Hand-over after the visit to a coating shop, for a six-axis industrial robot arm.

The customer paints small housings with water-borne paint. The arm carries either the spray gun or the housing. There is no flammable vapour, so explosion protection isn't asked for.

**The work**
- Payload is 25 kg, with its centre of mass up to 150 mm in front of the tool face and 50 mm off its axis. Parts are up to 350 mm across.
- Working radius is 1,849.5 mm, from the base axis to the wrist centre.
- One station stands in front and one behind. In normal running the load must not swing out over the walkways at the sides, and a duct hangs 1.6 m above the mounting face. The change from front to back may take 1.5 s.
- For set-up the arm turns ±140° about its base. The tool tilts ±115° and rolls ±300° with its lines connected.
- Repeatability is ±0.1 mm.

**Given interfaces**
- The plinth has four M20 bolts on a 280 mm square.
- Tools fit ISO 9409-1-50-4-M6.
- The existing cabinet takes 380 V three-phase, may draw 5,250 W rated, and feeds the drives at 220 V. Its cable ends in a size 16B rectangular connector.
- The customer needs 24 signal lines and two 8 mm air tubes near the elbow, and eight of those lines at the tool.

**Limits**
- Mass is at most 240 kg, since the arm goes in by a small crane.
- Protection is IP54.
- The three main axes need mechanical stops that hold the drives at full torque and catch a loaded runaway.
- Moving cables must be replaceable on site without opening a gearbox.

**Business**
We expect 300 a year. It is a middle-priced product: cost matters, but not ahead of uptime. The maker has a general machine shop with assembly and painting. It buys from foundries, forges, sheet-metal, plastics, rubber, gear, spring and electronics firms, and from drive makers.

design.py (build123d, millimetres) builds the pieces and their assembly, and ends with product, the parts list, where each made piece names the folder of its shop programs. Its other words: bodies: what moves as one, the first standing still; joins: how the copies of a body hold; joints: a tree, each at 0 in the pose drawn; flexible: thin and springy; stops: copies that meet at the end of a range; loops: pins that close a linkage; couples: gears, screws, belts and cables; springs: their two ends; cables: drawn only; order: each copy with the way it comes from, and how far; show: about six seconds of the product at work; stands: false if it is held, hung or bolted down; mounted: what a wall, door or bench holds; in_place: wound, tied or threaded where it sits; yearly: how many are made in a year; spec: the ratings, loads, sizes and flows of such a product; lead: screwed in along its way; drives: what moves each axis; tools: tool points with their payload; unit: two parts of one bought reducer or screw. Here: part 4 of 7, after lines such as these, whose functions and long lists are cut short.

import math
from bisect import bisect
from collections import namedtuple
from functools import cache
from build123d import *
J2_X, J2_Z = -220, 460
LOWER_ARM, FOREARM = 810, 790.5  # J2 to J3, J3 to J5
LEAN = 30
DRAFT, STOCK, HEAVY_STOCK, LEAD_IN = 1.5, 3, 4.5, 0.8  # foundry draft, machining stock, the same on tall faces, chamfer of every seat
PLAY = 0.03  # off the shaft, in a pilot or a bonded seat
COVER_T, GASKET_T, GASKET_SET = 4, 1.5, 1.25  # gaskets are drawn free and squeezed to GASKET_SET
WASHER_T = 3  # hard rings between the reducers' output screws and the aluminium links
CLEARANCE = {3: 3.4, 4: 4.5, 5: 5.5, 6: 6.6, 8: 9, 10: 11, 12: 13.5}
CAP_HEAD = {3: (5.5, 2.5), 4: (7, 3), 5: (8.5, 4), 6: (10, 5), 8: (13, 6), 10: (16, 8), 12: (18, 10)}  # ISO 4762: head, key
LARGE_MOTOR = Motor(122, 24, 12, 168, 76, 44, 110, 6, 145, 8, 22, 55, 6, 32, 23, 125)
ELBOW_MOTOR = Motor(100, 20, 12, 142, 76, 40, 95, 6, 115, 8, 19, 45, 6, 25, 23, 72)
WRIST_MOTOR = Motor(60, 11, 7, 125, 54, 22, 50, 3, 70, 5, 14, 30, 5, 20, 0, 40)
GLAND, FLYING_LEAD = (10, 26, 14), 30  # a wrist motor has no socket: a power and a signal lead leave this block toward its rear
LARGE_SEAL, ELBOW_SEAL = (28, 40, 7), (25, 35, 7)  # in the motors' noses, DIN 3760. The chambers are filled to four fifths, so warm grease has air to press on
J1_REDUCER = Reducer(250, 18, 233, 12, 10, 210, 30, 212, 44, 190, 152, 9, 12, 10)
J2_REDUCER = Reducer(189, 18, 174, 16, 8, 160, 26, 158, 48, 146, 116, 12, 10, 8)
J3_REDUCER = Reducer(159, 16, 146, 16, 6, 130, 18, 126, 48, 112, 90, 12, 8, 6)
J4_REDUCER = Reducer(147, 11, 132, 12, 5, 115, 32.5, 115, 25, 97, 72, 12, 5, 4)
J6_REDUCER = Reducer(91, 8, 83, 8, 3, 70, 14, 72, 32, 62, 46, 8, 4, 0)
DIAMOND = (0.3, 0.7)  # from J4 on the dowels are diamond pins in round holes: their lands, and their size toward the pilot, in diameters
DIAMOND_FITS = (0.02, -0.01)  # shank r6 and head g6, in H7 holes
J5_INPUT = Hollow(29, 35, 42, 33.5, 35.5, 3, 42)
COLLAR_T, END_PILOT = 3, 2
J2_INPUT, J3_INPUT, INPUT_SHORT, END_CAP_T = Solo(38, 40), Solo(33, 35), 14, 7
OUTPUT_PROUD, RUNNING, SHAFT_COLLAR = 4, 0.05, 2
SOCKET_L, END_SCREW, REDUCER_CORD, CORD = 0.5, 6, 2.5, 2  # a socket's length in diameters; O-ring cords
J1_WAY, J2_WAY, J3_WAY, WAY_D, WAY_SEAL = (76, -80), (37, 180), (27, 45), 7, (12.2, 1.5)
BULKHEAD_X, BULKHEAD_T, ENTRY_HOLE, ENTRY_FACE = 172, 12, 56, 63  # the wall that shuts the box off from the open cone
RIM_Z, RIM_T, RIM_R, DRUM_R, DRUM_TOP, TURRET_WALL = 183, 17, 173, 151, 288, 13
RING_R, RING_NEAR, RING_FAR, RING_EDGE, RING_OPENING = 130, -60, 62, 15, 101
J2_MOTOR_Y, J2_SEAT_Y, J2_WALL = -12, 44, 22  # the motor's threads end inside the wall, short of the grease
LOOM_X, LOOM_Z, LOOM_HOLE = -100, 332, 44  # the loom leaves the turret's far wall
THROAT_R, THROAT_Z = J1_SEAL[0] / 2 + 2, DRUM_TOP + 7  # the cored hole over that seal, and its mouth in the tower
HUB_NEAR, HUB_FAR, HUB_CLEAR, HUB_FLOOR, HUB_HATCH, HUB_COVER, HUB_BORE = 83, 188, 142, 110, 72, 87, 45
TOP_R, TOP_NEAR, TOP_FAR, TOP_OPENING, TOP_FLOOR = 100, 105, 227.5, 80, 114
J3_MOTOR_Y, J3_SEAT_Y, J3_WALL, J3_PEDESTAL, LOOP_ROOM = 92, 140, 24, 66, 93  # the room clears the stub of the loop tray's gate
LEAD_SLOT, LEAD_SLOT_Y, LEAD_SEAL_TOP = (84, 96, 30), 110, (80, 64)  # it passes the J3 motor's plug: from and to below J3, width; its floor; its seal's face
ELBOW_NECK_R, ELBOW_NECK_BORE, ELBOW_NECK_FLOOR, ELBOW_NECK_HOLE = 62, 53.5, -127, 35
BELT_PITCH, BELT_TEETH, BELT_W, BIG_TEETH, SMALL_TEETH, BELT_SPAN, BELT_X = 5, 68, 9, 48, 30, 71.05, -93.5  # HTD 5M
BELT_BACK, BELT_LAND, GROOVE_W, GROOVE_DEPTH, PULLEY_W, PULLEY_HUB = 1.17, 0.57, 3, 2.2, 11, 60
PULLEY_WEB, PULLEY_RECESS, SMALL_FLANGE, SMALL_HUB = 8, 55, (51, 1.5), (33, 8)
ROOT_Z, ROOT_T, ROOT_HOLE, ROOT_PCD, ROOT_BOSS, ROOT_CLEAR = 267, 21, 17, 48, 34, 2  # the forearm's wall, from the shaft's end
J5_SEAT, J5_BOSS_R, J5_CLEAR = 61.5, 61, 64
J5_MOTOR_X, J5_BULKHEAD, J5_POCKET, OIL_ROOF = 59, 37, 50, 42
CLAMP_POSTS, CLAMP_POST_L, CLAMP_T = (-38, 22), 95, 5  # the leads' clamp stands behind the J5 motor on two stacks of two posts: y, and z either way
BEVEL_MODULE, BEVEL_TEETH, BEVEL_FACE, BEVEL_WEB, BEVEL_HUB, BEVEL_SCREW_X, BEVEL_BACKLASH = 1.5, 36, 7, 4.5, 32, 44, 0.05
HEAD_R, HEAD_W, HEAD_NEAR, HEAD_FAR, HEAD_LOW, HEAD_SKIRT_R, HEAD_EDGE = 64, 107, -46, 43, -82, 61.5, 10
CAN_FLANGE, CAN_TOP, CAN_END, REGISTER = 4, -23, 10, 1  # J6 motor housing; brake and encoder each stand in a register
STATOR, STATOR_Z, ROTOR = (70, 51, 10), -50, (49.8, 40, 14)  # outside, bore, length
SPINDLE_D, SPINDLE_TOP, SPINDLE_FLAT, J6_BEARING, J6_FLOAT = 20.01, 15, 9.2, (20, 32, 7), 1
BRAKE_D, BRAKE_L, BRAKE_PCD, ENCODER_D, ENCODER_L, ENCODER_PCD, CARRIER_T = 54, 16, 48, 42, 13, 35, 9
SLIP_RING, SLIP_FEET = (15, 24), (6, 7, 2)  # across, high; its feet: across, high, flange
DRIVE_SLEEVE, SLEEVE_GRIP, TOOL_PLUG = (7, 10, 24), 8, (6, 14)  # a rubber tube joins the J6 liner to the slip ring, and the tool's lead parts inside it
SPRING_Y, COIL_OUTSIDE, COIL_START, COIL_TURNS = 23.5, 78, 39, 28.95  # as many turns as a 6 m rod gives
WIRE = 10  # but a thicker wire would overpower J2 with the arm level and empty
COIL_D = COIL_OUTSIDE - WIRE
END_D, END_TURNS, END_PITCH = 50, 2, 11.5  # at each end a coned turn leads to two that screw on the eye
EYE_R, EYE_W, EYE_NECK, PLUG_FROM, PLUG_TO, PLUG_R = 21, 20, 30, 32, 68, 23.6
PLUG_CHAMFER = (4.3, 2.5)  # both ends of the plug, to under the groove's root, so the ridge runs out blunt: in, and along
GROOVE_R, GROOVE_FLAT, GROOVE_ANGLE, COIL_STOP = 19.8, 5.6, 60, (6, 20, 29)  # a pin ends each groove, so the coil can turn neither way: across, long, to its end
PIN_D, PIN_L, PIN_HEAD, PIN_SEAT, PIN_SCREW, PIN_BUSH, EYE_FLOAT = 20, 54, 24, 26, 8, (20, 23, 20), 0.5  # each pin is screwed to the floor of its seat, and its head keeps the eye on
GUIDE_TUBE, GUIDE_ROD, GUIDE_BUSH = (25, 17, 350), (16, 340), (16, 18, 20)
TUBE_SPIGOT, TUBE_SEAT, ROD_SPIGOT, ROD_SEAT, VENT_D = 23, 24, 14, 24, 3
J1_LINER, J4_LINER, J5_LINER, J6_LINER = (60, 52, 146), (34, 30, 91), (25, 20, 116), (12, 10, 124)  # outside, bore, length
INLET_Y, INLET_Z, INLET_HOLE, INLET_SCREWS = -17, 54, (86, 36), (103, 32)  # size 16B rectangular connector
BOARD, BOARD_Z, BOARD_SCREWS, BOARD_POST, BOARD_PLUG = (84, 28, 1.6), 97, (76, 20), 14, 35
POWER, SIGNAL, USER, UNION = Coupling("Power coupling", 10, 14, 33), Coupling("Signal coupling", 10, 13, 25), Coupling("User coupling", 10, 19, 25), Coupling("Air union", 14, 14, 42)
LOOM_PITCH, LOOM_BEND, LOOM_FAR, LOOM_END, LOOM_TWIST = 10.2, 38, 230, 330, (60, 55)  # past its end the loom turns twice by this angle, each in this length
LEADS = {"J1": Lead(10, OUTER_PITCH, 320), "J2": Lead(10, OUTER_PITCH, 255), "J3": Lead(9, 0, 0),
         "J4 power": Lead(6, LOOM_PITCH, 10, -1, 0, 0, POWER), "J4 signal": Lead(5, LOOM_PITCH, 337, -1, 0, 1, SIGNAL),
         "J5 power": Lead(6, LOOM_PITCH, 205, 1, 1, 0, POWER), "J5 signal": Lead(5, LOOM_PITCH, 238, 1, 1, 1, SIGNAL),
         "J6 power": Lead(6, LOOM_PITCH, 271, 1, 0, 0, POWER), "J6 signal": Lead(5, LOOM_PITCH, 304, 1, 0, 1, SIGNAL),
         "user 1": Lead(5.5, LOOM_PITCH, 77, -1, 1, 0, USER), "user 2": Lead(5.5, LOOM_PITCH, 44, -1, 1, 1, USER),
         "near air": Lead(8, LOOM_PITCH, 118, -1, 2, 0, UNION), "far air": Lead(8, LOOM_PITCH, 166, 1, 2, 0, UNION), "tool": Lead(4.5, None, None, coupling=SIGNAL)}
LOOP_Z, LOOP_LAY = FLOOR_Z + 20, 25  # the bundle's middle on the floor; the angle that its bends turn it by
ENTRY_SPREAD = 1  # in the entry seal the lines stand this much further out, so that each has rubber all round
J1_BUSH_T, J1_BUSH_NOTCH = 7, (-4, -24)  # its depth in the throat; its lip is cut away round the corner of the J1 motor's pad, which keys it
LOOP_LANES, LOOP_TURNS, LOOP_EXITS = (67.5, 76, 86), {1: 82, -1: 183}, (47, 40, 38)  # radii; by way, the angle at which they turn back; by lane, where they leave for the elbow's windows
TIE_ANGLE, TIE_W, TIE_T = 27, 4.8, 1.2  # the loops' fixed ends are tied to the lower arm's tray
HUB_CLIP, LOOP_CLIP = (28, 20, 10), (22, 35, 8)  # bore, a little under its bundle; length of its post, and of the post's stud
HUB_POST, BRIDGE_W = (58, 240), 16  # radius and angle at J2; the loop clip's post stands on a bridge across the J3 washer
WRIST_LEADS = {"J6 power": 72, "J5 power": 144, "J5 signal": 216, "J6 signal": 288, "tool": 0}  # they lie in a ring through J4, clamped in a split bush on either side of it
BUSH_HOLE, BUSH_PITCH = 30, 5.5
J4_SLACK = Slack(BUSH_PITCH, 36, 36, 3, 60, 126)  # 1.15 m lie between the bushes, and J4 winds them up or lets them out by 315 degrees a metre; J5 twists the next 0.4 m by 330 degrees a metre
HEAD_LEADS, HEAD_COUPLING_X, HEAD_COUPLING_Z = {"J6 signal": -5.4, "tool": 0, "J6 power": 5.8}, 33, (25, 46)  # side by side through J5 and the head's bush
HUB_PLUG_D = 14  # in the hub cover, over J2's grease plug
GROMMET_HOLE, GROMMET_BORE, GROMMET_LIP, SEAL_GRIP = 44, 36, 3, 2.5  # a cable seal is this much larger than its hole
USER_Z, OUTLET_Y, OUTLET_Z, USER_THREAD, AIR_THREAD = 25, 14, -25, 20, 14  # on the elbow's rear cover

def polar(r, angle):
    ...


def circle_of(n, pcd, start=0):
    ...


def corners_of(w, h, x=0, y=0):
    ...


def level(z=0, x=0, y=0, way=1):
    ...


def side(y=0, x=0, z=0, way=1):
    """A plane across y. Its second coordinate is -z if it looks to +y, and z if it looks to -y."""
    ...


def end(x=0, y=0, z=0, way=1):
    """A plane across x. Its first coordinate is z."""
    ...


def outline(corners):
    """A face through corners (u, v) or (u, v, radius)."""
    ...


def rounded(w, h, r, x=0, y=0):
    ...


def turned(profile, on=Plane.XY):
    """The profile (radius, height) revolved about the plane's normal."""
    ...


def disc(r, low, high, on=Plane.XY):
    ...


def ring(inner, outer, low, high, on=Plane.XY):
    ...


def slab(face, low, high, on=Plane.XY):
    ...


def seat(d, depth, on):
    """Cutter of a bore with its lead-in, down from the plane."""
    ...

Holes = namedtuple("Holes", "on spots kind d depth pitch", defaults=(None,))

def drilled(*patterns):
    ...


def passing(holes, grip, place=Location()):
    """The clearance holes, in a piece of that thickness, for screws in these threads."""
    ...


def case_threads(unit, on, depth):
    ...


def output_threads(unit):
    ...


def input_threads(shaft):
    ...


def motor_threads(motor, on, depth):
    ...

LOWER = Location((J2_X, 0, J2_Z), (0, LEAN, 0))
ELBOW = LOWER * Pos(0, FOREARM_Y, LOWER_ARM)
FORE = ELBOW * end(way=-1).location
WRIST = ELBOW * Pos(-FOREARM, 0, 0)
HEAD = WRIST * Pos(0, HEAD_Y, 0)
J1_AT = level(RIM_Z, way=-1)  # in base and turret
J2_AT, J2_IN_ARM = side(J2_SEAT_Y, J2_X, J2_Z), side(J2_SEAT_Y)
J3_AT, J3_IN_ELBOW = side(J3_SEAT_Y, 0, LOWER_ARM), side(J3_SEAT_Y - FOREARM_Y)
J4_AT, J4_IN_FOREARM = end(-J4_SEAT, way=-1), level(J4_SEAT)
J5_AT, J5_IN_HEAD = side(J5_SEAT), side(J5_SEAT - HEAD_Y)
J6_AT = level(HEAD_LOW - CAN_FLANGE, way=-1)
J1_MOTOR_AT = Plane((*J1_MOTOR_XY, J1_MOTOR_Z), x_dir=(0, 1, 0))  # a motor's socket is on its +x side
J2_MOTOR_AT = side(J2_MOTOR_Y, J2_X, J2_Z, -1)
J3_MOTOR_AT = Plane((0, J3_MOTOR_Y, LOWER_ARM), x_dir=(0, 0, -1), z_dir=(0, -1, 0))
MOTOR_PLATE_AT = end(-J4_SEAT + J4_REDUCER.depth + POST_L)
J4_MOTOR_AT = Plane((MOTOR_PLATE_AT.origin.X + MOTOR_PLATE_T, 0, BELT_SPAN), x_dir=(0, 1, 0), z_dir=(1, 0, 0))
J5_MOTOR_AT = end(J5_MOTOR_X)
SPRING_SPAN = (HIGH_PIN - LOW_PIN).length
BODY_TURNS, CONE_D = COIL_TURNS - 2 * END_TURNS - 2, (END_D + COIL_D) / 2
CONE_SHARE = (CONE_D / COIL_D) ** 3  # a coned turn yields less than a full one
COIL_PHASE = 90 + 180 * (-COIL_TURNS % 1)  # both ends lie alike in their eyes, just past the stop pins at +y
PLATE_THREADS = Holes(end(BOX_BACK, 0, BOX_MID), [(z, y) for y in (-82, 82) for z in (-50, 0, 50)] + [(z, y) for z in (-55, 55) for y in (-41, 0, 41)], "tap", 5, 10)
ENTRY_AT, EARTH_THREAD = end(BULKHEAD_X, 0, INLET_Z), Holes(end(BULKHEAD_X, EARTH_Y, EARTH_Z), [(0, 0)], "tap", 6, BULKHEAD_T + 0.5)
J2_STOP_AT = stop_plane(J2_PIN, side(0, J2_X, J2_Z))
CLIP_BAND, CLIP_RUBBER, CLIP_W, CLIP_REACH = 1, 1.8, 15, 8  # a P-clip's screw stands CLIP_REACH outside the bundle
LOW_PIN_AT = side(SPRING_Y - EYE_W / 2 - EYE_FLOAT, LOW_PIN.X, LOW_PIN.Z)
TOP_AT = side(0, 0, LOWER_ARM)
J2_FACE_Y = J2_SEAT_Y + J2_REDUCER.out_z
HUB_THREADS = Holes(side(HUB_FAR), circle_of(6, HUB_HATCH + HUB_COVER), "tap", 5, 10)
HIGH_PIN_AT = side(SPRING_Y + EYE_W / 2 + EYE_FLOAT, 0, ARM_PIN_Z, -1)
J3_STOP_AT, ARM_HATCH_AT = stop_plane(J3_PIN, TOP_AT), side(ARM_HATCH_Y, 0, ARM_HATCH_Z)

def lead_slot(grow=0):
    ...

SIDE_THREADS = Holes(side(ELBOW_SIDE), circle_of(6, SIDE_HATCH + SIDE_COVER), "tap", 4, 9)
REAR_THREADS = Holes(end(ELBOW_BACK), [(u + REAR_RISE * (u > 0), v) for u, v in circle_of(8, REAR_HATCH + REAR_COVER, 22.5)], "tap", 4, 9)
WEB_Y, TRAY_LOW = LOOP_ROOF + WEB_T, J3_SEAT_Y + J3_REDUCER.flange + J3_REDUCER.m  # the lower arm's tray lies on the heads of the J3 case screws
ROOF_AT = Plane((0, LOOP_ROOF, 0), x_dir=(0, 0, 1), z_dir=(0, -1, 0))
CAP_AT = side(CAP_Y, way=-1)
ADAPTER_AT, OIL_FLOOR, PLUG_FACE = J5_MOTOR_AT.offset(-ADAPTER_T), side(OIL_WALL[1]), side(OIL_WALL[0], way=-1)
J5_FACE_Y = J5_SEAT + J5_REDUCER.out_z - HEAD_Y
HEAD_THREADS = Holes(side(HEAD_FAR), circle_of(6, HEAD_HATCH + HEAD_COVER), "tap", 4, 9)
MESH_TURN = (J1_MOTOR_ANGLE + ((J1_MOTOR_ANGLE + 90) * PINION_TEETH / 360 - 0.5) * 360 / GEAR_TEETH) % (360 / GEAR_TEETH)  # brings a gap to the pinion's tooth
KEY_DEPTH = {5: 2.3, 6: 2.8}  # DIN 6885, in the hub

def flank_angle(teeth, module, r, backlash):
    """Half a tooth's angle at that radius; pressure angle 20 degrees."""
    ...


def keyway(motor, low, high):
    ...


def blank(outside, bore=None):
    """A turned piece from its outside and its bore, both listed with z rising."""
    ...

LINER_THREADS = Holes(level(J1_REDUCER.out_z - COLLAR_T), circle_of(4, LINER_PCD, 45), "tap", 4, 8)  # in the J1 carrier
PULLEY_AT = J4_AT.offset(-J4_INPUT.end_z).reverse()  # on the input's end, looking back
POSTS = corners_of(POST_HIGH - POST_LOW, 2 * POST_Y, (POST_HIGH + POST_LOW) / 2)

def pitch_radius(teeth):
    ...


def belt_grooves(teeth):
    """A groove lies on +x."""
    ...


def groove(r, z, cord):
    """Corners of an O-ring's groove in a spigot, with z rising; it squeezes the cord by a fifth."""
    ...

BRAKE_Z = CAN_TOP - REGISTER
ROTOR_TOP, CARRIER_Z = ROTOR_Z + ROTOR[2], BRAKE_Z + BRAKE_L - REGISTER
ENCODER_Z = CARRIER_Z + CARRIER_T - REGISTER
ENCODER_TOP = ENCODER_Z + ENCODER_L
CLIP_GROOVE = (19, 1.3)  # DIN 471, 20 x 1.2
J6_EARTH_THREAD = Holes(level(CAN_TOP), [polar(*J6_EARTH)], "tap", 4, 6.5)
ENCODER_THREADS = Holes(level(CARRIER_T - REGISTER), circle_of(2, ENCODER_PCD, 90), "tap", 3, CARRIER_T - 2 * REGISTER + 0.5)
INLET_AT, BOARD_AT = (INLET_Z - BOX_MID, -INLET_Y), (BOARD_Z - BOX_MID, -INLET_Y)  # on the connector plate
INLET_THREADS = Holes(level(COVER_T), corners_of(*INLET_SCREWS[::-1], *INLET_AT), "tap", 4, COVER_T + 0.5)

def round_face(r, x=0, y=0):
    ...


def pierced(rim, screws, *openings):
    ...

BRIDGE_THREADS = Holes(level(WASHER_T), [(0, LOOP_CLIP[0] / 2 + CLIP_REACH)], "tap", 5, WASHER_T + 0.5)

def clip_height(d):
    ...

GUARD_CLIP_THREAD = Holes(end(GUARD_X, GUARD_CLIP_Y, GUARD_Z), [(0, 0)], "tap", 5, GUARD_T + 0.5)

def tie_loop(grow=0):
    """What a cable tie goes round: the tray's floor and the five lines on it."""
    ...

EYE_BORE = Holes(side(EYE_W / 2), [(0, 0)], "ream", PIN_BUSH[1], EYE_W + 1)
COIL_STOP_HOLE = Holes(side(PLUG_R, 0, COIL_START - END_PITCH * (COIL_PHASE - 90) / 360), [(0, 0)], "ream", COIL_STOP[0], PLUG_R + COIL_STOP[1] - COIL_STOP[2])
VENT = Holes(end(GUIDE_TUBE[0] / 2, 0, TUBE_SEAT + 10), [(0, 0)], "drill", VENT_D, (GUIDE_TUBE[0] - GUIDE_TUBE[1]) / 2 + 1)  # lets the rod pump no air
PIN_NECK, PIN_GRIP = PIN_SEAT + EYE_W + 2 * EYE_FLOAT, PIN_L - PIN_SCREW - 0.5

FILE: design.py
def coil_line(d, pitch, turns, start, z, aside=0):
    """The middle of the wire, from that many turns past its end, where it lies at that height; aside: its axis, toward that point."""
    return Wire([Edge.make_helix(pitch, turns * pitch, d / 2)]).moved(Location((0, 0, z), (0, 0, COIL_PHASE + 360 * start)) * Pos(aside, 0))


def coil_runs(span):
    """From end to end, with the pins that far apart: first and last diameter, pitch, turns."""
    gap = (span - 2 * (COIL_START + END_TURNS * END_PITCH) - (BODY_TURNS + 2) * WIRE) / (BODY_TURNS + 2 * CONE_SHARE)
    cone = WIRE + CONE_SHARE * gap
    half = [(END_D, END_D, END_PITCH, END_TURNS), (END_D, CONE_D, cone, 0.5), (CONE_D, COIL_D, cone, 0.5)]
    return [*half, (COIL_D, COIL_D, WIRE + gap, BODY_TURNS), *[(last, first, *rest) for first, last, *rest in half[::-1]]]


def make_spring():
    start, z = 0, COIL_START
    with BuildPart() as spring:
        for first, last, pitch, turns in coil_runs(SPRING_SPAN):
            for k in range(math.ceil(turns)):
                path = coil_line((first + last) / 2, pitch, min(1, turns - k), start + k, z + k * pitch, (first - last) / 4)
                across = Plane(path @ 0, x_dir=(0, 0, 1), z_dir=(*polar(1, COIL_PHASE + 360 * start + 90), 0))
                add(Solid.sweep(across * round_face(WIRE / 2), path, is_frenet=True), clean=False)
            start, z = start + turns, z + turns * pitch
    return spring.part


def eye_outline():
    lean = math.atan2(EYE_R - EYE_NECK / 2, PLUG_FROM - 8)
    face, along = PLUG_R - PLUG_CHAMFER[0], PLUG_CHAMFER[1]
    plug = [(face, PLUG_FROM), (PLUG_R, PLUG_FROM + along), (PLUG_R, PLUG_TO - along), (face, PLUG_TO)]
    return (EYE_R * math.cos(lean), EYE_R * math.sin(lean)), [(EYE_NECK / 2, PLUG_FROM - 6), (EYE_NECK / 2, PLUG_FROM), *plug]


def spring_eye(bore, depth):
    """A ball end with two flats; the spring's end coils screw into the groove of its plug."""
    shoulder, rest = eye_outline()
    rise, flat = (PLUG_R + 0.5 - GROOVE_R) * math.tan(math.radians(GROOVE_ANGLE / 2)), GROOVE_FLAT / 2
    with BuildPart() as eye:
        with BuildSketch(Plane.XZ):
            with BuildLine():
                RadiusArc((0, -EYE_R), shoulder, -EYE_R)
                Polyline(shoulder, *rest, (0, PLUG_TO), (0, -EYE_R))
            make_face()
        revolve(axis=Axis.Z)
        for k in range(-1, 4):
            path = coil_line(END_D, END_PITCH, 1, k - 0.25, COIL_START + (k - 0.25) * END_PITCH)
            across = Plane((0, 0, (path @ 0).Z), x_dir=(*tuple(path @ 0)[:2], 0), z_dir=Vector(*tuple(path @ 0)[:2], 0).cross(Vector(0, 0, 1)))
            vee = outline([(GROOVE_R, -flat), (PLUG_R + 0.5, -flat - rise), (PLUG_R + 0.5, flat + rise), (GROOVE_R, flat)])
            add(Solid.sweep(across * vee, path, is_frenet=True), mode=Mode.SUBTRACT)
        with Locations(*[(0, s * (EYE_W / 2 + EYE_R / 2), PLUG_FROM) for s in (-1, 1)]):
            Box(3 * EYE_R, EYE_R, PLUG_FROM + EYE_R, align=(Align.CENTER, Align.CENTER, Align.MAX), mode=Mode.SUBTRACT)
        add([seat(bore, depth, level(PLUG_TO)), *drilled(EYE_BORE, COIL_STOP_HOLE)], mode=Mode.SUBTRACT)
    return eye.part


def make_lower_eye():
    return spring_eye(TUBE_SPIGOT, TUBE_SEAT)


def make_upper_eye():
    return spring_eye(ROD_SPIGOT, ROD_SEAT)


def pin_profile():
    r, head, bore, sunk = (PIN_D - PLAY) / 2, PIN_HEAD / 2, CLEARANCE[PIN_SCREW] / 2, CAP_HEAD[PIN_SCREW][0] / 2 + 0.25
    return ([(r - LEAD_IN, 0), (r, LEAD_IN), (r, PIN_NECK), (head, PIN_NECK), (head, PIN_L - LEAD_IN), (head - LEAD_IN, PIN_L)],
            [(bore, 0), (bore, PIN_GRIP), (sunk, PIN_GRIP), (sunk, PIN_L)])


def make_spring_pin():
    return blank(*pin_profile())


def guide_tube_profile():
    outer, inner, length, bush = GUIDE_TUBE[0] / 2, GUIDE_TUBE[1] / 2, GUIDE_TUBE[2], GUIDE_BUSH[1] / 2
    spigot = (TUBE_SPIGOT - PLAY) / 2
    return ([(spigot - LEAD_IN, 1), (spigot, 1 + LEAD_IN), (spigot, TUBE_SEAT), (outer, TUBE_SEAT), (outer, length - LEAD_IN), (outer - LEAD_IN, length)],
            [(inner, 1), (inner, length - GUIDE_BUSH[2]), (bush, length - GUIDE_BUSH[2]), (bush, length - 0.5), (bush + 0.5, length)])


def make_guide_tube():
    with BuildPart() as tube:
        add(blank(*guide_tube_profile()))
        add(drilled(VENT), mode=Mode.SUBTRACT)
    return tube.part


def guide_rod_profile():
    spigot, rod, length = (ROD_SPIGOT - PLAY) / 2, GUIDE_ROD[0] / 2, GUIDE_ROD[1]
    return [(spigot - LEAD_IN, 1), (spigot, 1 + LEAD_IN), (spigot, ROD_SEAT), (rod, ROD_SEAT), (rod, length - 1.5), (rod - 1.5, length)]


def make_guide_rod():
    return blank(guide_rod_profile())


# ================================================================ bought: servo motors. The flange lies on z = 0, the shaft points to -z, socket and key to +x
def shaft_shoulder(motor):
    return -motor.pilot_l - SHAFT_COLLAR


def rotor_line(motor, gap):
    journal, core = motor.shaft / 2 + 3 + gap, motor.frame / 4 + gap
    return [(journal, 14 - gap), (core, 14 - gap), (core, motor.length - 45 + gap), (journal, motor.length - 45 + gap), (journal, motor.length - 25 + gap), (0, motor.length - 25 + gap)]


MOTOR_SEALS = {LARGE_MOTOR: LARGE_SEAL, ELBOW_MOTOR: ELBOW_SEAL}


def motor_seal_at(motor):
    """Its lip faces the reducer."""
    return Pos(0, 0, MOTOR_SEALS[motor][2] - motor.pilot_l) * Rot(180, 0, 0)


def socket_at(motor):
    return Plane((motor.frame / 2, 0, motor.socket_z), x_dir=(0, 0, -1), z_dir=(1, 0, 0))


@cache
def make_servo(motor):
    pilot, nose, journal = (motor.pilot - PLAY) / 2, -motor.pilot_l, motor.shaft / 2 + 3 + RUNNING
    seal = groove(pilot, nose / 2, CORD) if motor.pilot_l > 2 * CORD else []
    with BuildPart() as servo:
        with BuildSketch():
            RectangleRounded(motor.frame, motor.frame, 2)
        extrude(amount=motor.length)
        with BuildSketch(level(motor.flange)):
            with GridLocations(motor.frame, motor.frame, 2, 2):
                Rectangle(2 * motor.notch, 2 * motor.notch)
        extrude(amount=motor.length, mode=Mode.SUBTRACT)
        add(turned([(0, motor.length), (motor.cap_d / 2, motor.length), (motor.cap_d / 2, motor.length + motor.cap_l, 1.5), (0, motor.length + motor.cap_l)]))
        add(blank([(pilot - 0.5, nose), (pilot, nose + 0.5), *seal, (pilot, 0)]))
        if motor.socket:
            add(disc(motor.socket / 2, 0, SOCKET_L * motor.socket, socket_at(motor)))
            add(disc(MOTOR_SEALS[motor][1] / 2, nose, nose + MOTOR_SEALS[motor][2]), mode=Mode.SUBTRACT)
        else:
            add(slab(rounded(GLAND[2], GLAND[1], 2), 0, GLAND[0], socket_at(motor)))
        add([turned([(0, nose), (journal, nose), *rotor_line(motor, RUNNING)]), *drilled(passing(motor_threads(motor, level(), 0), motor.flange))], mode=Mode.SUBTRACT)
    return servo.part


def key_at(motor):
    """The key's floor in the shaft."""
    return Plane((motor.shaft / 2 + KEY_DEPTH[motor.key] - 0.3 - motor.key, 0, 3 - motor.shaft_l + motor.key_l / 2), x_dir=(0, 0, 1), z_dir=(1, 0, 0))


@cache
def make_key(motor):
    with BuildPart() as key:
        with BuildSketch():
            SlotOverall(motor.key_l, motor.key)
        extrude(amount=motor.key)
    return key.part


def end_thread(motor):
    return Holes(level(-motor.shaft_l, way=-1), [(0, 0)], "tap", END_SCREW, 18)


@cache
def make_servo_rotor(motor):
    r, tip = motor.shaft / 2, -motor.shaft_l
    with BuildPart() as rotor:
        add(turned([(0, tip), (r - LEAD_IN, tip), (r, tip + LEAD_IN), (r, shaft_shoulder(motor)), (r + 3, shaft_shoulder(motor)), *rotor_line(motor, 0)]))
        add(key_at(motor) * make_key(motor), mode=Mode.SUBTRACT)
        if motor != WRIST_MOTOR:
            add(drilled(end_thread(motor)), mode=Mode.SUBTRACT)
    return rotor.part


def plug_mouth(d):
    return Vector(2 * d, 0, d)


@cache
def make_angled_plug(d):
    """It screws onto a socket that stands on z = 0; the cable leaves toward +x."""
    r = d / 2 + 2
    with BuildPart() as plug:
        add(turned([(d / 2, 2), (r, 2), (r, d + r, 2), (0, d + r), (0, SOCKET_L * d), (d / 2, SOCKET_L * d)]))
        add(turned([(0, 0), (r - 2.5, 0), (r - 2.5, 1.4 * d), (r - 1, 1.4 * d), (r - 1, 2 * d, 1), (0, 2 * d)], end(0, 0, d)))
    return plug.part


# ================================================================ bought: reducers, their teeth not drawn
REAR_WALL, MAIN_BEARING, LINER_SEAT = 10, (2, 8), 9


def race(r, z, gap=0):
    deep, half = MAIN_BEARING[0], MAIN_BEARING[1] / 2 + gap
    return [(r + gap, z - half), (r + deep + gap, z - half), (r + deep + gap, z + half), (r + gap, z + half)]


def post_threads():
    return Holes(level(-J4_REDUCER.depth, way=-1), POSTS, "tap", 5, 8)


def pilot_radius(d):
    """A pilot's play grows with its size."""
    return (d - max(PLAY, round(d / 2500, 2))) / 2


def reducer_case(unit, shaft=None):
    """A strain wave unit has a rear wall round its input shaft; a unit that closes a chamber of grease or oil has an O-ring on its pilot."""
    body, top, bore = pilot_radius(unit.body), unit.out_z - OUTPUT_PROUD, unit.out_d / 2
    rear = [(shaft.end_d / 2 + RUNNING, -unit.depth), (shaft.end_d / 2 + RUNNING, REAR_WALL + 3 - unit.depth)] if shaft else []
    floor = rear[1][1] if shaft else -unit.depth
    with BuildPart() as case:
        add(blank([(body - LEAD_IN, -unit.depth), (body, LEAD_IN - unit.depth), *([] if unit in (J4_REDUCER, J6_REDUCER) else groove(body, -6, REDUCER_CORD)), (body, 0), (unit.od / 2, 0), (unit.od / 2, unit.flange - 0.5),
                   (unit.od / 2 - 0.5, unit.flange), (unit.nose / 2, unit.flange), (unit.nose / 2, top - 1), (unit.nose / 2 - 1, top)],
                  [*rear, (bore + RUNNING, floor), *race(bore, top - 10, RUNNING), (bore + RUNNING, top)]))
        add(drilled(passing(case_threads(unit, level(), 0), unit.flange)), mode=Mode.SUBTRACT)
        if unit == J4_REDUCER:
            add(drilled(post_threads()._replace(kind="drill")), mode=Mode.SUBTRACT)
    return case.part


def output_low(unit):
    return -unit.depth if unit in (J1_REDUCER, J2_REDUCER, J3_REDUCER) else REAR_WALL + 3 + RUNNING - unit.depth


WAYS = {J1_REDUCER: J1_WAY, J2_REDUCER: J2_WAY, J3_REDUCER: J3_WAY}


def port_thread(unit):
    return Holes(level(unit.out_z), [polar(*WAYS[unit])], "tap", 8, 9, 1)


def carrier_threads(unit):
    """Besides those of the output screws."""
    return [LINER_THREADS] if unit == J1_REDUCER else [port_thread(unit)] if unit in WAYS else []


def reducer_output(unit, bore):
    r = pilot_radius(unit.out_d)
    with BuildPart() as output:
        add(blank([(r, output_low(unit)), *race(r, unit.out_z - OUTPUT_PROUD - 10), (r, unit.out_z - 0.5), (r - 0.5, unit.out_z)], bore))
        add(drilled(*[h._replace(kind="drill") for h in (output_threads(unit), *carrier_threads(unit))]), mode=Mode.SUBTRACT)
        if unit in WAYS:
            add(drilled(port_thread(unit)._replace(kind="drill", d=WAY_D, depth=unit.out_z + unit.depth)), mode=Mode.SUBTRACT)
        if unit.dowel:
            add(drilled(Holes(level(unit.out_z), [(unit.out_pcd / 2, 0)], "drill", unit.dowel, unit.dowel + (0 if unit in WAYS else 1))), mode=Mode.SUBTRACT)
    return output.part


def hollow_output(unit, shaft, liner):
    step, recess, r = unit.out_z - COLLAR_T - LINER_SEAT, unit.out_z - COLLAR_T, shaft.shaft / 2
    return reducer_output(unit, [(r + RUNNING, output_low(unit)), *race(r, step - 6, RUNNING), (r + RUNNING, step), (liner / 2, step), (liner / 2, recess), (shaft.collar / 2, recess), (shaft.collar / 2, unit.out_z)])


def solo_output(unit, gear):
    return reducer_output(unit, [(gear.bore / 2, -unit.depth), (gear.bore / 2, unit.out_z - 0.5), (gear.bore / 2 + 0.5, unit.out_z)])


def hollow_input(unit, shaft):
    rim, r, step, low = (shaft.end_d - PLAY) / 2, shaft.shaft / 2, unit.out_z - COLLAR_T - LINER_SEAT, output_low(unit) - 0.5
    with BuildPart() as part:
        add(blank([(rim - 0.5, -shaft.end_z), (rim, 0.5 - shaft.end_z), (rim, low), (r, low), *race(r, step - 6), (r, step - 0.5)], [(shaft.bore / 2, -shaft.end_z), (shaft.bore / 2, step - 0.5)]))
        add(drilled(input_threads(shaft)._replace(kind="drill")), mode=Mode.SUBTRACT)
    return part.part

def input_gear(motor, gear, reach):
    """It comes with its reducer, and is keyed to the motor's shaft; reach: from the motor's flange to its end."""
    top, bore, floor, r, hole = shaft_shoulder(motor), (motor.shaft + PLAY) / 2, -motor.shaft_l - 1, gear.sleeve / 2, CLEARANCE[END_SCREW] / 2
    with BuildPart() as part:
        add(blank([(r - 1, -reach), (r, 1 - reach), (r, top)], [(hole, -reach), (hole, floor), (bore, floor), (bore, top - LEAD_IN), (bore + LEAD_IN, top)]))
        add(keyway(motor, floor, top), mode=Mode.SUBTRACT)
    return part.part


J2_REACH = J2_FACE_Y - INPUT_SHORT - J2_MOTOR_Y
J3_REACH = J3_SEAT_Y + J3_REDUCER.out_z - INPUT_SHORT - J3_MOTOR_Y


# ================================================================ bought: belt stage and bevel pair
SMALL_MID = BELT_X - J4_MOTOR_AT.origin.X
PULLEY_SCREW_AT = Plane((WRIST_MOTOR.shaft / 2 + 2, 0, shaft_shoulder(WRIST_MOTOR) - SMALL_HUB[1] / 2 - 0.5), x_dir=(0, 0, 1), z_dir=(1, 0, 0))  # on the key
PULLEY_THREAD = Holes(PULLEY_SCREW_AT.offset(8), [(0, 0)], "drill", 5, 8)
BEVEL_SCREW_AT = Plane((WRIST_MOTOR.shaft / 2 + 2, 0, BEVEL_SCREW_X), x_dir=(0, 0, 1), z_dir=(1, 0, 0))
BEVEL_THREAD = PULLEY_THREAD._replace(on=BEVEL_SCREW_AT.offset(8))
BELT_TOOTH = [(0.6, 1.95), (1.15, 1.5), (1.42, 0.8), (1.48, 0)]  # along the belt, below its land


def make_motor_pulley():
    rim, flange, low, high = pitch_radius(SMALL_TEETH) - BELT_LAND, SMALL_FLANGE[0] / 2, SMALL_MID - PULLEY_W / 2, SMALL_MID + PULLEY_W / 2
    first, last, top, bore = low - SMALL_FLANGE[1], high + SMALL_FLANGE[1], shaft_shoulder(WRIST_MOTOR), (WRIST_MOTOR.shaft + PLAY) / 2
    with BuildPart() as pulley:
        add(blank([(flange, first), (flange, low), (rim, low), (rim, high), (flange, high), (flange, last), (SMALL_HUB[0] / 2, last), (SMALL_HUB[0] / 2, top)], [(bore, first), (bore, top)]))
        with BuildSketch(level(SMALL_MID)):
            add(belt_grooves(SMALL_TEETH), rotation=-90)
        extrude(amount=PULLEY_W / 2, both=True, mode=Mode.SUBTRACT)
        add([keyway(WRIST_MOTOR, first, top), *drilled(PULLEY_THREAD)], mode=Mode.SUBTRACT)
    return pulley.part


def on_belt(s, h):
    """The point s along the belt from the back of the large pulley, and h outside its pitch line."""
    big, small = pitch_radius(BIG_TEETH), pitch_radius(SMALL_TEETH)
    lean = math.asin((big - small) / BELT_SPAN)
    wrap, run, way, s = big * (math.pi / 2 + lean), BELT_SPAN * math.cos(lean), math.copysign(1, s), abs(s)
    angle = math.pi - min(s, wrap) / big - max(0, s - wrap - run) / small
    along = min(max(0, s - wrap), run)
    x, r = (BELT_SPAN, small + h) if along == run else (0, big + h)
    along *= along < run
    return x + r * math.cos(angle) + along * math.cos(lean), way * (r * math.sin(angle) - along * math.sin(lean))


def make_belt():
    tooth = [(-u, h) for u, h in BELT_TOOTH[::-1]] + BELT_TOOTH
    with BuildPart() as belt:
        with BuildSketch() as band:
            Circle(pitch_radius(BIG_TEETH) + BELT_BACK)
            with Locations((BELT_SPAN, 0)):
                Circle(pitch_radius(SMALL_TEETH) + BELT_BACK)
            big, small = [pitch_radius(n) + BELT_BACK for n in (BIG_TEETH, SMALL_TEETH)]
            angle = math.degrees(math.acos((big - small) / BELT_SPAN))
            (a, b), (c, d) = polar(big, angle), polar(small, angle)
            add(outline([(a, -b), (BELT_SPAN + c, -d), (BELT_SPAN + c, d), (a, b)]))
            add(outline([on_belt(k * BELT_PITCH + u, -BELT_LAND - h) for k in range(-BELT_TEETH // 2, BELT_TEETH // 2) for u, h in tooth]), mode=Mode.SUBTRACT)
        extrude(band.sketch, amount=BELT_W / 2, both=True)
    return belt.part


CONE_DISTANCE = BEVEL_MODULE * BEVEL_TEETH / math.sqrt(2)
BEVEL_SEAT = J5_SEAT - J5_INPUT.end_z
BEVEL_TOE = BEVEL_SEAT - BEVEL_WEB


def mitre_gear(back, first_gap):
    """About z with the apex at the origin; back: the blank's corners from its heel round to its bore."""
    toe, m, virtual = 1 - BEVEL_FACE / CONE_DISTANCE, BEVEL_MODULE, BEVEL_TEETH * math.sqrt(2)

    def point(h, scale=1, across=0):
        return Vector((CONE_DISTANCE + h) / math.sqrt(2), across, (CONE_DISTANCE - h) / math.sqrt(2)) * scale

    r = m * virtual / 2
    flank = [polar(r + k * m, 180 / virtual - flank_angle(virtual, m, r + max(k, -1) * m, BEVEL_BACKLASH)) for k in (-1.25, -0.6, 0, 0.6, 1.3)]
    gap = Solid.make_loft([Wire.make_polygon([point(u - r, scale, s * v) for s in (1, -1) for u, v in flank[::s]]) for scale in (toe - 0.01, 1.03)], True)
    rim = [point(m, toe), point(m), point(-2 * m)]
    with BuildPart() as gear:
        add(turned([(rim[0].X + rim[0].Z - BEVEL_TOE, BEVEL_TOE)] + [(p.X, p.Z) for p in rim] + back))
        with PolarLocations(0, BEVEL_TEETH, first_gap):
            add(gap, mode=Mode.SUBTRACT)
    return gear.part


def make_bevel_gear():
    pilot, top, bore = J5_INPUT.end_d / 2, BEVEL_SEAT + END_PILOT, J5_INPUT.bore / 2
    with BuildPart() as gear:
        add(mitre_gear([(pilot + 3, top), (pilot, top), (pilot, BEVEL_SEAT), (bore, BEVEL_SEAT), (bore, BEVEL_TOE)], 0))
        add(drilled(Holes(level(top), circle_of(6, J5_INPUT.pcd), "drill", CLEARANCE[J5_INPUT.m], top - BEVEL_TOE + 0.1)), mode=Mode.SUBTRACT)
    return gear.part


def make_bevel_pinion():
    top, bore = J5_MOTOR_X + shaft_shoulder(WRIST_MOTOR), (WRIST_MOTOR.shaft + PLAY) / 2
    with BuildPart() as pinion:
        add(mitre_gear([(BEVEL_HUB / 2, BEVEL_SEAT + 4), (BEVEL_HUB / 2, top), (bore, top), (bore, BEVEL_TOE)], 180 / BEVEL_TEETH - 90))
        add([keyway(WRIST_MOTOR, 20, top), *drilled(BEVEL_THREAD)], mode=Mode.SUBTRACT)
    return pinion.part


# ================================================================ bought: the parts of the J6 motor
WINDING, BRAKE_HUB, ENCODER_HUB, HUB_NECK, SLIP_SHAFT = 5, 28, 26, 23, 8


def make_stator():
    outer, inner, length = (STATOR[0] - 2 * PLAY) / 2, STATOR[1] / 2, STATOR[2]
    return turned([(inner + 1.5, -WINDING, 2), (outer - 2.5, -WINDING, 2), (outer - 2.5, 0), (outer, 0), (outer, length), (outer - 2.5, length), (outer - 2.5, length + WINDING, 2),
                   (inner + 1.5, length + WINDING, 2), (inner + 1.5, length), (inner, length), (inner, 0), (inner + 1.5, 0)])


def ring_unit(d, length, hub, screws):
    """The housing of the brake or the encoder."""
    r = (d - PLAY) / 2
    with BuildPart() as housing:
        add(blank([(r - 0.3, 0), (r, 0.3), (r, length - 0.3), (r - 0.3, length)], [(hub / 2 + 0.3, 0), (hub / 2 + 0.3, length)]))
        add(drilled(Holes(level(length), screws.spots, "drill", CLEARANCE[screws.d], length + 1)), mode=Mode.SUBTRACT)
    return housing.part


def keyed_hub(outside):
    """Its bore has the shaft's flat."""
    with BuildPart() as hub:
        add(blank(outside))
        with BuildSketch(level(outside[0][1])):
            Circle((SPINDLE_D + PLAY) / 2)
            split(bisect_by=end(SPINDLE_FLAT + PLAY / 2), keep=Keep.BOTTOM)
        extrude(amount=outside[-1][1] - outside[0][1], mode=Mode.SUBTRACT)
    return hub.part


def make_brake_hub():
    neck, r = HUB_NECK / 2, BRAKE_HUB / 2
    return keyed_hub([(neck, BRAKE_Z - J6_FLOAT), (neck, CAN_TOP), (r, CAN_TOP), (r, CARRIER_Z), (neck, CARRIER_Z), (neck, ENCODER_Z)])


def make_encoder_hub():
    neck, r = HUB_NECK / 2, ENCODER_HUB / 2
    return keyed_hub([(neck, ENCODER_Z), (neck, ENCODER_Z + 1), (r, ENCODER_Z + 1), (r, ENCODER_TOP)])


def slip_line(gap):
    top = ENCODER_TOP + SLIP_RING[1] - 3 + gap
    return [*race(SLIP_SHAFT / 2, top - gap - 7, gap), (SLIP_SHAFT / 2 + gap, top)]


def make_slip_ring():
    """It stands on the encoder on two feet, under the encoder's screws."""
    foot, high, flange = SLIP_FEET
    low = ENCODER_TOP + high - flange
    with BuildPart() as body:
        with BuildSketch(level(low)):
            SlotCenterToCenter(ENCODER_PCD, foot + 1, rotation=90)
        extrude(amount=flange)
        add([disc(SLIP_RING[0] / 2, low, ENCODER_TOP + SLIP_RING[1]), *[disc(foot / 2, 0, high, level(ENCODER_TOP, *spot)) for spot in ENCODER_THREADS.spots]])
        add(blank([(SLIP_SHAFT / 2 + RUNNING, low), *slip_line(RUNNING)]), mode=Mode.SUBTRACT)
        add(drilled(passing(ENCODER_THREADS._replace(on=level(ENCODER_TOP)), high)), mode=Mode.SUBTRACT)
    return body.part


def make_slip_ring_rotor():
    """Its stub lies in the end of the drive sleeve."""
    r, low = DRIVE_SLEEVE[0] / 2 + 0.15, SPINDLE_TOP - SLEEVE_GRIP
    return blank([(r - 0.8, low), (r, low + 1.5), (r, SPINDLE_TOP), (SLIP_SHAFT / 2, SPINDLE_TOP), *slip_line(0)])


def make_drive_sleeve():
    """It is a tight fit in the liner and on the stub, and free between them."""
    return ring(DRIVE_SLEEVE[0] / 2, DRIVE_SLEEVE[1] / 2 + 0.15, -DRIVE_SLEEVE[2], 0)


def bearing_ring(bearing, outer, rib=0):
    low, high, width, gap = bearing[0] / 2, bearing[1] / 2, bearing[2], RUNNING * outer
    mid, first, last = low + 0.32 * (high - low) + gap, width / 4 - gap, 3 * width / 4 + gap
    track = [(mid, 0), *([(mid, first), (mid + rib, first), (mid + rib, last), (mid, last)] if rib else []), (mid, width)]
    if outer:
        return blank([(high - 0.3, 0), (high, 0.3), (high, width - 0.3), (high - 0.3, width)], track)
    return blank(track, [(low, 0), (low, width)])


# ================================================================ bought: fasteners, seals and fittings
def hexagon(flats, low, high):
    with BuildSketch(mode=Mode.PRIVATE) as sketch:
        RegularPolygon(flats / 2, 6, major_radius=False)
    return slab(sketch.face(), low, high)


@cache
def make_cap_screw(d, length):
    head, key = CAP_HEAD[d]
    tip = min(0.12 * d, 0.6)
    with BuildPart() as screw:
        add(blank([(d / 2 - tip, -length), (d / 2, tip - length), (d / 2, 0), (head / 2, 0), (head / 2, 0.9 * d), (head / 2 - 0.09 * d, d)]))
        add(hexagon(key, 0.45 * d, d), mode=Mode.SUBTRACT)
    return screw.part


def make_set_screw():
    with BuildPart() as screw:
        add(blank([(1.9, -6), (2.5, -5.4), (2.5, 0)]))
        add(hexagon(2.5, -2.3, 0), mode=Mode.SUBTRACT)
    return screw.part


def make_dowel(d, length=0):
    length = length or 2 * d
    return blank([(0.4 * d, 0), (d / 2, 0.1 * d), (d / 2, length - 0.1 * d), (0.4 * d, length)])


def make_diamond_pin(d, head):
    """The shank is pressed in. The head, 1 up or -1 down, bears on two lands only, so it is free along x, toward the pilot."""
    land, flank = DIAMOND[0] * d / 2, DIAMOND[1] * d / 2
    low, high = [(d + over) / 2 for over in DIAMOND_FITS[::head]]
    with BuildPart() as pin:
        add(blank([(0.4 * d, 0), (low, 0.1 * d), (low, d), (high, d), (high, 1.9 * d), (0.4 * d, 2 * d)]))
        for s in (-1, 1):
            relief = outline([(s * flank, 0), (s * land, d / 2), (s * d, d / 2), (s * d, -d / 2), (s * land, -d / 2)])
            add(slab(relief, *sorted((d, d + head * (d + 1)))), mode=Mode.SUBTRACT)
        add(ring(0.4 * d, d, *sorted((d, d + head * 0.1 * d))), mode=Mode.SUBTRACT)  # undercut
    return pin.part


def post_end(length):
    """The thread in a hexagon post that stands on z = 0."""
    return Holes(level(length), [(0, 0)], "tap", 5, 12)


@cache
def make_post(length, stud):
    with BuildPart() as post:
        add([hexagon(8, 0, length), blank([(2, -stud), (2.5, 0.5 - stud), (2.5, 0)])])
        add(drilled(post_end(length)._replace(kind="drill")), mode=Mode.SUBTRACT)
    return post.part


def make_cable_tie():
    with BuildPart() as tie:
        with BuildSketch():
            add(tie_loop(TIE_T))
            with Locations((LOOP_LANES[1], tie_loop().bounding_box().max.Y + 2.5)):
                Rectangle(7, 5)
            add(tie_loop(), mode=Mode.SUBTRACT)
        extrude(amount=TIE_W / 2, both=True)
    return tie.part


@cache
def make_p_clip(d):
    """Its screw stands at the origin, and the bundle runs along y."""
    with BuildPart() as clip:
        with BuildSketch(Plane.XZ):
            with Locations((d / 2 + CLIP_REACH, clip_height(d))):
                Circle(clip_height(d))
            with Locations((-CLIP_W / 2, 0)):
                Rectangle(CLIP_W / 2 + CLIP_REACH + d / 2, 2 * CLIP_BAND, align=Align.MIN)
            with Locations((d / 2 + CLIP_REACH, clip_height(d))):
                Circle(d / 2, mode=Mode.SUBTRACT)
        extrude(amount=CLIP_W / 2, both=True)
        fillet(clip.edges().filter_by(Axis.Z).group_by(Axis.X)[0], 6)
        Cylinder(CLEARANCE[5] / 2, 4 * CLIP_BAND, mode=Mode.SUBTRACT)
    return clip.part


def make_circlip():
    inner = CLIP_GROOVE[0] / 2
    with BuildPart() as clip:
        with BuildSketch():
            with Locations((0, 0.5)):
                Circle(inner + 2.1)
            with Locations((0, -inner - 1)):
                RectangleRounded(11.6, 5, 1)
            Circle(inner, mode=Mode.SUBTRACT)
            Rectangle(3.6, 2 * inner, align=(Align.CENTER, Align.MAX), mode=Mode.SUBTRACT)
            with Locations((-3.8, -inner - 1.4), (3.8, -inner - 1.4)):
                Circle(1, mode=Mode.SUBTRACT)
        extrude(amount=1.2)
    return clip.part


def make_bush(bush):
    inner, outer, length = bush[0] / 2 + PLAY, bush[1] / 2, bush[2]
    return blank([(outer - 0.3, 0), (outer, 1), (outer, length - 1), (outer - 0.3, length)], [(inner, 0), (inner, length)])


def o_ring_bore(d, cord):
    return round(d - 1.6 * cord)


@cache
def make_o_ring(d, cord):
    with BuildPart() as seal:
        Torus((o_ring_bore(d, cord) + cord) / 2, cord / 2)
    return seal.part


def make_shaft_seal(seal):
    """Its lip faces the grease at +z."""
    r, h, w = seal[0] / 2, (seal[1] - seal[0]) / 2, seal[2]
    case = [(0.93, 0), (1, 0.1), (1, 0.9), (0.93, 1), (0.76, 1), (0.72, 0.95), (0.72, 0.28)]
    lip = [(0.3, 0.28), (0.25, 0.42), (0.3, 0.56), (0.36, 0.8), (0.3, 0.95), (0.23, 0.95), (-0.02, 0.72), (0.2, 0.28), (0.22, 0)]
    return turned([(r + a * h, b * w) for a, b in case] + [(r + a * min(h, w), b * w) for a, b in lip])


def make_end_cap(gear):
    r = gear.bore / 2
    return turned([(0, -1.5), (r - 2.5, -1.5), (r - 2.5, -END_CAP_T), (r - 0.5, -END_CAP_T), (r, 1 - END_CAP_T), (r, 0), (0, 0)])


def make_grommet(panel):
    inner, outer, lip = GROMMET_BORE / 2, GROMMET_HOLE / 2, GROMMET_LIP
    return turned([(inner, -lip, 1), (outer + 1, -lip), (outer + 2, 0), (outer, 0), (outer, panel), (outer + lip, panel), (outer + lip, panel + lip, 2), (inner, panel + lip, 1)])


def make_hub_plug():
    r = HUB_PLUG_D / 2 + 0.2
    return turned([(0, -2), (r, -2), (r + 1, 0), (r, 0), (r, COVER_T), (r + 2, COVER_T), (r + 2, COVER_T + 2, 1), (0, COVER_T + 2)])


def make_cable_seal(hole, panel, bores):
    """A blind grommet, slit and punched for each cable; bores: (x, y, diameter)."""
    outer, inner, lip = (hole + SEAL_GRIP) / 2, hole / 2 - GROMMET_LIP - 1, GROMMET_LIP
    with BuildPart() as seal:
        add(turned([(0, 0), (inner, 0), (inner, -lip), (outer - 1, -lip), (outer + 1, 0), (outer, 0), (outer, panel), (outer + 2, panel), (outer + 2, panel + lip, 2), (inner, panel + lip),
                    (inner, panel), (0, panel)]))
        add([disc(d / 2, -1, panel + 1, level(0, x, y)) for x, y, d in bores], mode=Mode.SUBTRACT)
    return seal.part


def in_entry_seal(lead):
    """z and -y from the seal's middle."""
    return polar(lead.r + ENTRY_SPREAD * (lead.r > 0), LOOP_LAY - lead.place)


def make_entry_seal():
    return make_cable_seal(ENTRY_HOLE, BULKHEAD_T, [(*in_entry_seal(lead), lead.d) for lead in LEADS.values() if lead.r is not None])


def make_j1_bush():
    """A split plug with one lip, which carries the hanging bundle; z = 0 lies in the mouth of the turret's throat."""
    r, rim, inner, (x, y) = THROAT_R + SEAL_GRIP / 2, THROAT_R + SEAL_GRIP / 2 + GROMMET_LIP, THROAT_R - GROMMET_LIP - 1, J1_BUSH_NOTCH
    with BuildPart() as bush:
        add(turned([(0, -J1_BUSH_T), (r - 2, -J1_BUSH_T), (r, 2 - J1_BUSH_T), (r, 0), (rim, 0), (rim, GROMMET_LIP, 2), (inner, GROMMET_LIP), (inner, 0), (0, 0)]))
        add(slab(outline([(x, y), (rim, y), (rim, -rim - 1), (x, -rim - 1)]), 0, GROMMET_LIP), mode=Mode.SUBTRACT)
        add([disc(lead.d / 2, -J1_BUSH_T, 0, level(0, *polar(lead.r, lead.place))) for lead in LEADS.values() if lead.r is not None], mode=Mode.SUBTRACT)
    return bush.part


def make_hub_seal():
    twist = 2 * math.degrees(math.atan2(J2_Z - LOOM_Z, LOOM_X - J2_X)) - 90 - LEAN  # the loom arrives turned by its bends
    return make_cable_seal(GROMMET_HOLE, COVER_T, [(0, 0, LEADS["J3"].d)] + [(*polar(LOOM_PITCH, twist - lead.place), lead.d) for lead in LEADS.values() if lead.way])


J3_MOUTH = J3_MOTOR_AT.location * socket_at(ELBOW_MOTOR).location * Pos(plug_mouth(ELBOW_MOTOR.socket))
J3_BEND = 3 * LEADS["J3"].d


def make_lead_seal():
    """A rubber block that is slit to go round the J3 motor's cable; its face follows the arm's."""
    mouth, (inner, outer), far = J3_MOUTH.position, LEAD_SEAL_TOP, LEAD_SLOT[1] + LEAD_SLOT[2] / 2 + SEAL_GRIP
    bend = end(0, mouth.Y + 1, mouth.Z - J3_BEND)
    with BuildPart() as seal:
        add(slab(lead_slot(SEAL_GRIP), outer, LEAD_SLOT_Y, TOP_AT))
        add(slab(outline([(LOWER_ARM - z, -y) for z, y in ((TOP_OPENING, LEAD_SLOT_Y), (TOP_OPENING, inner), (far, outer), (far, LEAD_SLOT_Y))]), -20, 20, end()), mode=Mode.INTERSECT)
        add(Solid.revolve(Face(Wire.make_circle(LEADS["J3"].d / 2, side(mouth.Y + 1, 0, mouth.Z))), 90, Axis(bend.origin, (-1, 0, 0))), mode=Mode.SUBTRACT)
        add(disc(LEADS["J3"].d / 2, -20, 0, level(bend.origin.Z, 0, bend.origin.Y + J3_BEND)), mode=Mode.SUBTRACT)
    return seal.part


def make_clamp_bush():
    return make_cable_seal(BUSH_HOLE, CLAMP_T, [(*polar(BUSH_PITCH, -angle), LEADS[name].d) for name, angle in WRIST_LEADS.items()])


def make_head_bush():
    """A split plug with one lip; z = 0 lies on the head's floor."""
    r, low = (BUSH_HOLE + SEAL_GRIP) / 2, J5_FACE_Y - HEAD_NEAR + 1
    with BuildPart() as bush:
        add(turned([(0, low), (r - 2, low), (r, low + 2), (r, 0), (r + GROMMET_LIP, 0), (r + GROMMET_LIP, GROMMET_LIP, 2), (0, GROMMET_LIP)]))
        add([disc(LEADS[name].d / 2, low, GROMMET_LIP, level(0, x)) for name, x in HEAD_LEADS.items()], mode=Mode.SUBTRACT)
    return bush.part


@cache
def make_coupling(coupling):
    """The plug lies in the socket's shroud, and latches there."""
    _, thick, wide, length = coupling
    with BuildPart() as pair:
        if coupling == UNION:
            r = thick / 2
            add(blank([(r - 1, 0), (r - 1, 3), (r, 3), (r, length - 3), (r - 1, length - 3), (r - 1, length)], [(2.5, 0), (2.5, length)]))
        else:
            add([slab(rounded(thick - 2, wide - 2, 0.5), 0, length), slab(rounded(thick, wide, 1), 0.3 * length, 0.75 * length)])
    return pair.part


Lug = namedtuple("Lug", "ring hole barrel start end")
LUG_T, BASE_LUG, HEAD_LUG = 0.8, Lug(12, 6.4, 4.9, 11, 21.5), Lug(8, 4.3, 3.4, 6, 13)


def make_earth_lug(size):
    with BuildPart() as lug:
        with BuildSketch():
            Circle(size.ring / 2)
            Rectangle(size.start + 1, 0.7 * size.barrel, align=(Align.MIN, Align.CENTER))
            Circle(size.hole / 2, mode=Mode.SUBTRACT)
        extrude(amount=LUG_T)
        add(disc(size.barrel / 2, size.start, size.end, end(0, 0, size.barrel / 2 + 0.1)))
    return lug.part


SEALING_RING = (8.2, 12, 1)  # DIN 7603


def make_screw_plug():
    with BuildPart() as plug:
        add(blank([(3.3, -8), (4, -7.3), (4, 0), (6, 0), (6, 2.5), (5.5, 3)]))
        add(hexagon(4, -1, 3), mode=Mode.SUBTRACT)
    return plug.part


def make_eye_bolt():
    with BuildPart() as bolt:
        add(blank([(6.8, -27), (8, -25.8), (8, 0), (17.5, 0), (17.5, 5.4), (4, 12)]))
        with Locations(Location((0, 0, 30.5), (90, 0, 0))):
            Torus(24.5, 7)
    return bolt.part


INLET_FLANGE, INLET_DEPTH, FITTING_DEPTH = 4, 22, 18


def inlet_flange():
    return pierced(rounded(43, 113, 4), INLET_THREADS._replace(spots=corners_of(*INLET_SCREWS[::-1])))


def make_inlet_gasket():
    with BuildPart() as gasket:
        add(slab(inlet_flange(), 0, GASKET_T))
        add(slab(rounded(*INLET_HOLE[::-1], 2), 0, GASKET_T), mode=Mode.SUBTRACT)
    return gasket.part


def make_fitting_seal(d):
    return ring(d / 2 + 0.1, d / 2 + 2, 0, GASKET_T)


def make_inlet():
    with BuildPart() as inlet:
        add(slab(inlet_flange(), 0, INLET_FLANGE))
        with BuildSketch():
            RectangleRounded(INLET_HOLE[1] - 1, INLET_HOLE[0] - 1, 3)
        extrude(amount=-INLET_DEPTH)
        with BuildSketch():
            RectangleRounded(41, 93, 4)
        extrude(amount=25)
        with BuildSketch(level(25)):
            RectangleRounded(35, 87, 2)
        extrude(amount=-12, mode=Mode.SUBTRACT)
    return inlet.part


@cache
def make_fitting(d, depth, height, bore):
    """A round socket or air fitting that screws into a plate from z = 0."""
    with BuildPart() as fitting:
        add([disc(d / 2, -depth, height), hexagon(round(1.2 * d + 0.4), 0, 4)])
        add([disc(bore / 2, 4, height), disc(2.5, -depth, 4)] if d == AIR_THREAD else disc(bore / 2, 4, height), mode=Mode.SUBTRACT)
    return fitting.part


TOOL_SOCKET_L = 18


def make_tool_plug():
    r, length = TOOL_PLUG[0] / 2, TOOL_PLUG[1]
    return blank([(r - 1, -length), (r, 2 - length), (r, -2), (r - 1, 0)])


def make_tool_socket():
    r = J6_LINER[1] / 2 - PLAY
    return turned([(4, 0), (r, 0), (r, TOOL_SOCKET_L), (0, TOOL_SOCKET_L), (0, 8), (4, 8)])


# ================================================================ where the pieces stand
J1, J2, J3 = J1_AT.location, J2_AT.location, LOWER * J3_AT.location  # the reducers
J2_OUT = LOWER * J2_IN_ARM.location
J4, J5, J6 = ELBOW * J4_AT.location, WRIST * J5_AT.location, HEAD * J6_AT.location
M1, M2, M3 = J1_MOTOR_AT.location, J2_MOTOR_AT.location, LOWER * J3_MOTOR_AT.location  # the motors
M4, M5 = ELBOW * J4_MOTOR_AT.location, WRIST * J5_MOTOR_AT.location
CENTRE = Rot(0, 0, MESH_TURN)
MOTOR_PLATE, PULLEY, CAP = ELBOW * MOTOR_PLATE_AT.location, ELBOW * PULLEY_AT.location, WRIST * CAP_AT.location
CROWN, BEVEL = WRIST * side().location, WRIST * end().location
TOOL_FLANGE, ENCODER = J6 * Pos(0, 0, J6_REDUCER.out_z), HEAD * Pos(0, 0, ENCODER_Z)
BOX_FACE, HUB_FACE, HEAD_FACE = PLATE_THREADS.on.location, LOWER * HUB_THREADS.on.location, HEAD * HEAD_THREADS.on.location
ARM_FACE, SIDE_FACE, REAR_FACE = LOWER * ARM_HATCH_AT.location, ELBOW * SIDE_THREADS.on.location, ELBOW * REAR_THREADS.on.location
ON_GASKET, ON_COVER, FLIP = Pos(0, 0, GASKET_SET), Pos(0, 0, GASKET_SET + COVER_T), Rot(180, 0, 0)
WASHER_SEATS = [LOWER * side(HUB_FLOOR).location, ELBOW * side(ELBOW_NECK_FLOOR).location, FORE * Pos(0, 0, ROOT_Z + ROOT_T), HEAD * side(HEAD_NEAR).location]
LOOM_ANGLE = HUB_POST[1] + math.degrees(math.asin((HUB_CLIP[0] / 2 + CLIP_REACH) / HUB_POST[0]))  # the loom leaves the J2 axis this way, through its clip
HUB_POST_AT = WASHER_SEATS[0] * Location((*polar(*HUB_POST), WASHER_T), (0, 0, LOOM_ANGLE + 90))
LOOP_POST_AT = WASHER_SEATS[1] * Location((*BRIDGE_THREADS.spots[0], WASHER_T), (0, 0, -90))

HUB_CLIP_AT, LOOP_CLIP_AT = HUB_POST_AT * Pos(0, 0, HUB_CLIP[1]), LOOP_POST_AT * Pos(0, 0, LOOP_CLIP[1])
GUARD_CLIP_AT, TRAYS = GUARD_CLIP_THREAD.on.location, [LOWER * TOP_AT.offset(TRAY_LOW).location, ELBOW * ROOF_AT.location]
STOP_PINS = [J2_STOP_AT.location, LOWER * J3_STOP_AT.location]
CLAMP_AT = WRIST * ADAPTER_AT.offset(2 * CLAMP_POST_L).location
CLAMP_BUSHES = [MOTOR_PLATE, CLAMP_AT * Rot(0, 0, -2 * J4_SLACK.angle)]
HEAD_EARTH = HEAD * Pos(*J6_EARTH_THREAD.spots[0], CAN_TOP)
BATTERY_FACE = BOX_FACE * ON_COVER
BATTERY = BATTERY_FACE * ON_COVER * Pos(*BOARD_AT, -BOARD_POST) * Rot(0, 0, 90) * FLIP
EARTH = EARTH_THREAD.on.location * Rot(0, 0, -90)
PINS = [mouth * Pos(0, 0, -PIN_SEAT) for mouth in (LOW_PIN_AT.location, LOWER * HIGH_PIN_AT.location)]
PLUG_TURNS = [(M1, LARGE_MOTOR, 0), (M2, LARGE_MOTOR, -90), (M3, ELBOW_MOTOR, 0)]
PLUGS = [frame * socket_at(motor).location * Rot(0, 0, turn) for frame, motor, turn in PLUG_TURNS]
GROMMET_AT = side(RING_FAR - TURRET_WALL, LOOM_X, LOOM_Z).location


def spots(frame, holes, lift=0):
    return [frame * holes.on.location * Pos(*spot, lift) for spot in holes.spots]


def gland_at(motor, lead):
    """Where a lead leaves a wrist motor."""
    return motor * Pos((WRIST_MOTOR.frame + GLAND[0] + 1) / 2, (POWER.wide + 1) / 2 * (1 if lead.coupling == SIGNAL else -1), WRIST_MOTOR.socket_z + GLAND[2] / 2)
